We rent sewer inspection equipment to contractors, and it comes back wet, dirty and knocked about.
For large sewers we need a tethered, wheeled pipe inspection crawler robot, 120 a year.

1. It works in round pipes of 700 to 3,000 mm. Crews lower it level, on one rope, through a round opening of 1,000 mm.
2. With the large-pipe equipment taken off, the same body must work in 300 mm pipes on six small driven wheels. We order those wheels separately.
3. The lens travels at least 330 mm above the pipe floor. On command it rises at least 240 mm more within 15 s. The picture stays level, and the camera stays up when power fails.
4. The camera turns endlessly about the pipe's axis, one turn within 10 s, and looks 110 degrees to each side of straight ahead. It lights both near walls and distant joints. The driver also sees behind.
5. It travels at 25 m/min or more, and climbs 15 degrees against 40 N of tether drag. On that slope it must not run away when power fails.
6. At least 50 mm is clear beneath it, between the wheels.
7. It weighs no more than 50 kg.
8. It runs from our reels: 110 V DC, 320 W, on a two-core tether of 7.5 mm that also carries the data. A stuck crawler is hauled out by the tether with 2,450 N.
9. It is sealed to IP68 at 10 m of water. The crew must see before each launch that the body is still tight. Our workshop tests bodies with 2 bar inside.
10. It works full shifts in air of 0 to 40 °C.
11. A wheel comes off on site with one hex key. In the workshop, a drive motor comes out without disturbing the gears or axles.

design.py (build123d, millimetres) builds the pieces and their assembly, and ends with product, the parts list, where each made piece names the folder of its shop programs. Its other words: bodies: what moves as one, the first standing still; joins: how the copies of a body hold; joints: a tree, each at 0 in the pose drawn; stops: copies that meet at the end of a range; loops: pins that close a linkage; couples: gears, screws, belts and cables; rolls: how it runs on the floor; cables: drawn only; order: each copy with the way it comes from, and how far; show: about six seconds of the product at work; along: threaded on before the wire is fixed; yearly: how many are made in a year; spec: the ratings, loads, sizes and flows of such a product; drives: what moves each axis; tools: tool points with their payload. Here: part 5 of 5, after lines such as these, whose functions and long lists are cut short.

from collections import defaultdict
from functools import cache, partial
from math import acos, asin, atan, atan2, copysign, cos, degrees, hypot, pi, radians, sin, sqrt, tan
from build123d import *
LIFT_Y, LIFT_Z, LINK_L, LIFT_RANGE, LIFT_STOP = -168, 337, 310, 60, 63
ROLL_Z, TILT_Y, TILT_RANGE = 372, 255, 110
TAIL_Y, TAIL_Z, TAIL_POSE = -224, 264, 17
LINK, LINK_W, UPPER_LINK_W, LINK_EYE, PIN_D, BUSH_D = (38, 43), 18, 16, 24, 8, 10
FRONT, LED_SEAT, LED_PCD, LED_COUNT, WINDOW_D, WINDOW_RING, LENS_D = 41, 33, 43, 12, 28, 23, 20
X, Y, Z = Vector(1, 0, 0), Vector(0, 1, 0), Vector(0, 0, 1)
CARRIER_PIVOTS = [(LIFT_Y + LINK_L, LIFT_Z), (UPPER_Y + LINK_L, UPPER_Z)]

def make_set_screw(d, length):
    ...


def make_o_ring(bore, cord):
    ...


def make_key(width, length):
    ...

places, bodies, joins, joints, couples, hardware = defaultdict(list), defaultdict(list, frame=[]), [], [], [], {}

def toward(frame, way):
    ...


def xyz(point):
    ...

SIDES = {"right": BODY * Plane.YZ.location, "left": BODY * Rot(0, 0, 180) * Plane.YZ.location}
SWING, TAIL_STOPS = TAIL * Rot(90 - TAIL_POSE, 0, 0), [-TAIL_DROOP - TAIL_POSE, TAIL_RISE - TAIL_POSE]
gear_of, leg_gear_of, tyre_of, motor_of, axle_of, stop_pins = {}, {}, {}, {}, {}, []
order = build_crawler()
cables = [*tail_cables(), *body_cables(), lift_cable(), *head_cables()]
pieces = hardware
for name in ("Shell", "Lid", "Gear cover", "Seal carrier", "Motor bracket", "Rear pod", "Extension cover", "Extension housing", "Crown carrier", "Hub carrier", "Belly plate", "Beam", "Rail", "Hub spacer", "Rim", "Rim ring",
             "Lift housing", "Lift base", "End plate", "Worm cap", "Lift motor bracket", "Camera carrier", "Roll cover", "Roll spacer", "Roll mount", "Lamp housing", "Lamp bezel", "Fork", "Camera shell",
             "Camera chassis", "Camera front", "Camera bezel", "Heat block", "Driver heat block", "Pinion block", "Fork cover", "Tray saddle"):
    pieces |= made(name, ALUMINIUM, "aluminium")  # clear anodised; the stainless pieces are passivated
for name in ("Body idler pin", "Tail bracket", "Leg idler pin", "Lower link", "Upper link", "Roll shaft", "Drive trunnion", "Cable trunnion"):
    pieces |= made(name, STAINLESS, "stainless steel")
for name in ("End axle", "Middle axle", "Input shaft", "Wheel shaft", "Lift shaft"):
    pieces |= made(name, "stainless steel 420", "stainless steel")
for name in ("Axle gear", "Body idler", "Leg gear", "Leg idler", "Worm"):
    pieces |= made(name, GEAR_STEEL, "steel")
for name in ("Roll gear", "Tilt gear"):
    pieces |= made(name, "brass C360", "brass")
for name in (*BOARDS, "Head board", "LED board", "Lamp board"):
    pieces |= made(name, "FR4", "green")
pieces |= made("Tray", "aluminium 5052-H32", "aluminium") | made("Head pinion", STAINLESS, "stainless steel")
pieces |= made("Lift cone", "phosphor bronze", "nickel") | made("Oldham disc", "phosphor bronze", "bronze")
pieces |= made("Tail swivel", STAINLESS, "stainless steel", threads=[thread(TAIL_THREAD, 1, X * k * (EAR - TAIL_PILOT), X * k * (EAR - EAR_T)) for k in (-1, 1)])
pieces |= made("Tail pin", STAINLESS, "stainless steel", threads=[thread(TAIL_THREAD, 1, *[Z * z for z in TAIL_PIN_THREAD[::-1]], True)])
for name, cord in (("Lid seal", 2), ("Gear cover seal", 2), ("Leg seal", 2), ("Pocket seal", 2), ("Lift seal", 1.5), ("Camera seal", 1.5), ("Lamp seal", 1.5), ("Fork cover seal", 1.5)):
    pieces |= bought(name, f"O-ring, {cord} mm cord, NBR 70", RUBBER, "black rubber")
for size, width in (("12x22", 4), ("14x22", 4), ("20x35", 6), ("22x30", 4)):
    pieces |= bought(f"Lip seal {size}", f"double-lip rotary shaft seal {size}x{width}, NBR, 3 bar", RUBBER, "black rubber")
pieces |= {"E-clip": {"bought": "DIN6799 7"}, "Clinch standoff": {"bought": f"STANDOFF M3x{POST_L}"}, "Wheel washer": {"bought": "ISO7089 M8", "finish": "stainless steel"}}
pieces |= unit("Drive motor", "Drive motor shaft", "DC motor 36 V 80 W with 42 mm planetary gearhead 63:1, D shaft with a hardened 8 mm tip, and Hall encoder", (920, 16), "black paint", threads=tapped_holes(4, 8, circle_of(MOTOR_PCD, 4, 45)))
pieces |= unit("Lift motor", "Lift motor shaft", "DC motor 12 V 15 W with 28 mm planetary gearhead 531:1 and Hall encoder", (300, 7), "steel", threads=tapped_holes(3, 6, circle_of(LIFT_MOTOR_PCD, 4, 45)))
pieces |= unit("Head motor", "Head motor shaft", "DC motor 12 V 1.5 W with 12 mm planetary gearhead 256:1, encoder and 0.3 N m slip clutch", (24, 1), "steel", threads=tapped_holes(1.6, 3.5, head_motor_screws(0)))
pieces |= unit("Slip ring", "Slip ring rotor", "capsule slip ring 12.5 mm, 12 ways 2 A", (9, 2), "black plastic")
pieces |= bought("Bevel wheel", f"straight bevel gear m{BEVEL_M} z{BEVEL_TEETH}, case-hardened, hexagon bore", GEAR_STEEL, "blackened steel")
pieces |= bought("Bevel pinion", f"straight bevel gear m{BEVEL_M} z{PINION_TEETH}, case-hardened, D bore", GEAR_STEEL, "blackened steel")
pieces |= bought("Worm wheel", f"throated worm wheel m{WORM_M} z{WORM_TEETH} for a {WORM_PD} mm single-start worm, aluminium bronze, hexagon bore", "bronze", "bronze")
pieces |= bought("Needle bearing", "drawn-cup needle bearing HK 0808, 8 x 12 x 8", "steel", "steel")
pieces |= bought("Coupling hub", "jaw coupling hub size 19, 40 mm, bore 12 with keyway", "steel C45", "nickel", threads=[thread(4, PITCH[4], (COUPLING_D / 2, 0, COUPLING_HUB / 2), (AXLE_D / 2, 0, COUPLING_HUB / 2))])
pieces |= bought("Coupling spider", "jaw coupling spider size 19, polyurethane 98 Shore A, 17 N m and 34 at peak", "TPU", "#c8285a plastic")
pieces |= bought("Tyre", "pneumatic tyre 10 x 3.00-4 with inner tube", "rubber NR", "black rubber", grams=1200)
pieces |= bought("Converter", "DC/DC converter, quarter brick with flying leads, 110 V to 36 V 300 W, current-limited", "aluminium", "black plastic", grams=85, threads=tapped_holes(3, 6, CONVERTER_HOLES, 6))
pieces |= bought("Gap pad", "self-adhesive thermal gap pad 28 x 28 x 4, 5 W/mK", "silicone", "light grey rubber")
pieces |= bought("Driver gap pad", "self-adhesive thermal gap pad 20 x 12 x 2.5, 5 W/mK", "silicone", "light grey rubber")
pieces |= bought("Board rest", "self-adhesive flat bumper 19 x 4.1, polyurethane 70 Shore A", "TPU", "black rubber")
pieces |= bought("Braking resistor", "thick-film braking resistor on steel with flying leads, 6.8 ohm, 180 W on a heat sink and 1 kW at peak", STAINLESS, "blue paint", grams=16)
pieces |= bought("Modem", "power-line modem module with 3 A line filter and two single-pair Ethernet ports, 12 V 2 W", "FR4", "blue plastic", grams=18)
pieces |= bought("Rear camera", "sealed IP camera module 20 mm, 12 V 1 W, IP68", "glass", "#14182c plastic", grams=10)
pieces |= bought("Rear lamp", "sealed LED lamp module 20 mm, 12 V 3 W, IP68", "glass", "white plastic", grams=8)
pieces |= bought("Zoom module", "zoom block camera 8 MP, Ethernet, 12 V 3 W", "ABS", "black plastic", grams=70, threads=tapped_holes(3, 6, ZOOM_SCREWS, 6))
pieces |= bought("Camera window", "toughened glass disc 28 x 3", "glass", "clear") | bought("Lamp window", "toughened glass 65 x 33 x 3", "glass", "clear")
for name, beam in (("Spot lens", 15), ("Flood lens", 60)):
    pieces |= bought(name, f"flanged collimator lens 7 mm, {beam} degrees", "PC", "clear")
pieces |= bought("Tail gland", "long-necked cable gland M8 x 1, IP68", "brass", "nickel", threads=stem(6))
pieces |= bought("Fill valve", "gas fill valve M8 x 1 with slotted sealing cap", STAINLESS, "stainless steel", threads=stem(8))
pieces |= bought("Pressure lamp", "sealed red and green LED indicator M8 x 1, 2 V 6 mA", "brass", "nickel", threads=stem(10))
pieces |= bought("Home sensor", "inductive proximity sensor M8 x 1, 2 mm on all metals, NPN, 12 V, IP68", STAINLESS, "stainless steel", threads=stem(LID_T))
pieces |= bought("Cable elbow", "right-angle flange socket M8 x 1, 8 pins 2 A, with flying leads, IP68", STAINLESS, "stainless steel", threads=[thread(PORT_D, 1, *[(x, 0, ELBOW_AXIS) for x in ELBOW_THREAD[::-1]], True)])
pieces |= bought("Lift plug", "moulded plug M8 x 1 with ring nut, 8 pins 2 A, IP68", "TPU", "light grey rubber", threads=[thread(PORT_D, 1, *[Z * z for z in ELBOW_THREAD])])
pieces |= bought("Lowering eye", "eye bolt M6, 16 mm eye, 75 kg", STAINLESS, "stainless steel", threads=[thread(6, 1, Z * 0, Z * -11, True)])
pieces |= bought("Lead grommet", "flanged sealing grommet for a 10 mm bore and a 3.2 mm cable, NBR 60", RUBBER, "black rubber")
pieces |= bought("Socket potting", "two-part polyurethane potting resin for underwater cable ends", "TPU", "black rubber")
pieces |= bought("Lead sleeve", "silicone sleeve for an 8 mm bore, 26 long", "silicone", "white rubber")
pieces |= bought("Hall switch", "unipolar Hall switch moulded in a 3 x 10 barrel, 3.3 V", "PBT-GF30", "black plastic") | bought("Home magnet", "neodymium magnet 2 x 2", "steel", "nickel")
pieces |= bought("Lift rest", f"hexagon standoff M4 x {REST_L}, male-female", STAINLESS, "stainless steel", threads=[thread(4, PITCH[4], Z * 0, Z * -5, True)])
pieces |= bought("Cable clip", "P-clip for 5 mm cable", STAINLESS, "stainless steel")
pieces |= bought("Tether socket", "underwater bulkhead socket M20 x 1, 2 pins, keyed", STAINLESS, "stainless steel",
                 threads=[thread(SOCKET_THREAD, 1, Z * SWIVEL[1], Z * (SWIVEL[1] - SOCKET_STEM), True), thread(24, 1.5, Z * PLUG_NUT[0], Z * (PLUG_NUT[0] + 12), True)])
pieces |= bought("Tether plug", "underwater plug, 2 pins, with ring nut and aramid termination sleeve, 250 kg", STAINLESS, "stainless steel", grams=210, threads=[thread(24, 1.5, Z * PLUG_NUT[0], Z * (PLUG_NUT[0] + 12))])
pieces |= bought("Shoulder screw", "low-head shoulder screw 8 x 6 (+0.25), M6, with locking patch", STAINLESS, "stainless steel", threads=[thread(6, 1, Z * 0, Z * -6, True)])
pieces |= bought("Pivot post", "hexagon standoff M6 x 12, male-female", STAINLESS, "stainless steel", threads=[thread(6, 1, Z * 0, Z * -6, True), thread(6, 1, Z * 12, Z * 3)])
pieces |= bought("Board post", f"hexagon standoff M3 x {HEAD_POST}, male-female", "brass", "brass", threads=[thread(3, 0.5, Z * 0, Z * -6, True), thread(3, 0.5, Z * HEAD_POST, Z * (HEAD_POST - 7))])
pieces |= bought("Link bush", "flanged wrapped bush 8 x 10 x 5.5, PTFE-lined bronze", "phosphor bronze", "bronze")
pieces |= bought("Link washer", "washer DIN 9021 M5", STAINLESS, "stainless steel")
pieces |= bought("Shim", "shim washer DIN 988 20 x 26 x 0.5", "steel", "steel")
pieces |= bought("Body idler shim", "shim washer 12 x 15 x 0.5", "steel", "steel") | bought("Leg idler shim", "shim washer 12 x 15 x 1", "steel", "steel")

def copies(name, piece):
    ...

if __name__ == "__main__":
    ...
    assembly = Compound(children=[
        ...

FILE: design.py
        *copies("Key 6x25", make_key(6, 25)),  # Key 6x25
        *copies("O-ring 11.5x1.5", make_o_ring(11.5, 1.5)),  # O-ring 11.5x1.5
        *copies("O-ring 13.5x1.5", make_o_ring(13.5, 1.5)),  # O-ring 13.5x1.5
        *copies("O-ring 19.5x1.5", make_o_ring(19.5, 1.5)),  # O-ring 19.5x1.5
        *copies("O-ring 20x1.5", make_o_ring(20, 1.5)),  # O-ring 20x1.5
        *copies("O-ring 22x1.5", make_o_ring(22, 1.5)),  # O-ring 22x1.5
        *copies("O-ring 23x1.5", make_o_ring(23, 1.5)),  # O-ring 23x1.5
        *copies("O-ring 25.5x1.5", make_o_ring(25.5, 1.5)),  # O-ring 25.5x1.5
        *copies("O-ring 29x1.5", make_o_ring(29, 1.5)),  # O-ring 29x1.5
        *copies("O-ring 42x1.5", make_o_ring(42, 1.5)),  # O-ring 42x1.5
        *copies("O-ring 47.5x1.5", make_o_ring(47.5, 1.5)),  # O-ring 47.5x1.5
        *copies("O-ring 50x1.5", make_o_ring(50, 1.5)),  # O-ring 50x1.5
        *copies("O-ring 6x1.5", make_o_ring(6, 1.5)),  # O-ring 6x1.5
        *copies("O-ring 68x2", make_o_ring(68, 2)),  # O-ring 68x2
        *copies("O-ring 8x1.5", make_o_ring(8, 1.5)),  # O-ring 8x1.5
        *copies("O-ring 9x1.5", make_o_ring(9, 1.5)),  # O-ring 9x1.5
        *copies("Set screw M2.5x5", make_set_screw(2.5, 5)),  # Set screw M2.5x5
        *copies("Set screw M4x8", make_set_screw(4, 8)),  # Set screw M4x8
    ])

product = {
    "name": "Pipe inspection crawler with large-pipe extensions",
    "yearly": 120,
    "pieces": pieces,
    "bodies": bodies,
    "joins": joins,
    "joints": joints,
    "couples": couples,
    "loops": [{"between": [f"{side} upper link", "carrier"], "at": [k * LINK[0], *CARRIER_PIVOTS[1]], "axis": [1, 0, 0]} for k, side in ((1, "right"), (-1, "left"))],
    "stops": [{"joint": "tail", "at": at, "between": ["Tail swivel-1", "Tail bracket-1"]} for at in TAIL_STOPS]
    + [{"joint": "lift", "at": 0, "between": ["Camera carrier-1", "Lift rest-1"]}, {"joint": "lift", "at": LIFT_STOP, "between": ["Lower link-1", stop_pins[0]]}],
    "rolls": {"along": [0, 1, 0], "wheels": [[joint, tyre] for joint, tyre in tyre_of.items()]},
    # At the joint: wheels 0.1 N m (0.2 at peak) x 63 x 1.5 x 2 x 0.65; lift 0.007 N m (0.0104 at the current limit) x 531 x 0.6 x 20 x 0.36;
    # head 0.2 N m (0.3 when the clutch slips) x 3 for roll or 3.67 for tilt x 0.9. A side's drive is listed at its rear wheel and turns the front one too.
    "drives": [*[{"joint": f"{side} rear wheel", "by": motor_of[side], "rated": 12, "peak": 24, "speed": 240} for side in SIDES],
               {"joint": "lift", "by": motor_of["lift"], "rated": 16, "peak": 24, "speed": 5},
               {"joint": "camera roll", "by": motor_of["camera roll"], "rated": 0.5, "peak": 0.8, "speed": 40},
               {"joint": "camera tilt", "by": motor_of["camera tilt"], "rated": 0.5, "peak": 0.8, "speed": 40}],
    "tools": [{"on": "Camera window-1", "at": [0, TILT_Y + FRONT, ROLL_Z], "payload_kg": 0}],  # it only looks: the head and lamp are all that the lift carries
    "cables": cables,
    "order": order,
    "show": [{"move": {"roll": 400}, "seconds": 1.5}, {"move": {"lift": LIFT_RANGE, "tail": -TAIL_POSE}, "seconds": 1.5}, {"light": True, "seconds": 0.3},
             {"move": {"camera tilt": 90}, "seconds": 0.8}, {"move": {"camera roll": 360}, "seconds": 1.6, "steady": True}, {"move": {"camera tilt": 0, "lift": 0, "roll": 0, "tail": 0}, "seconds": 1.5}],
    "spec": {"grams": 40000, "volts": 110, "watts": 320, "ip": 68,
             "loads": [{"on": "Tether plug-1", "newtons": 2450, "way": xyz(toward(SWING, Z))}, {"in": "Shell-1", "bar": 2}]},
}
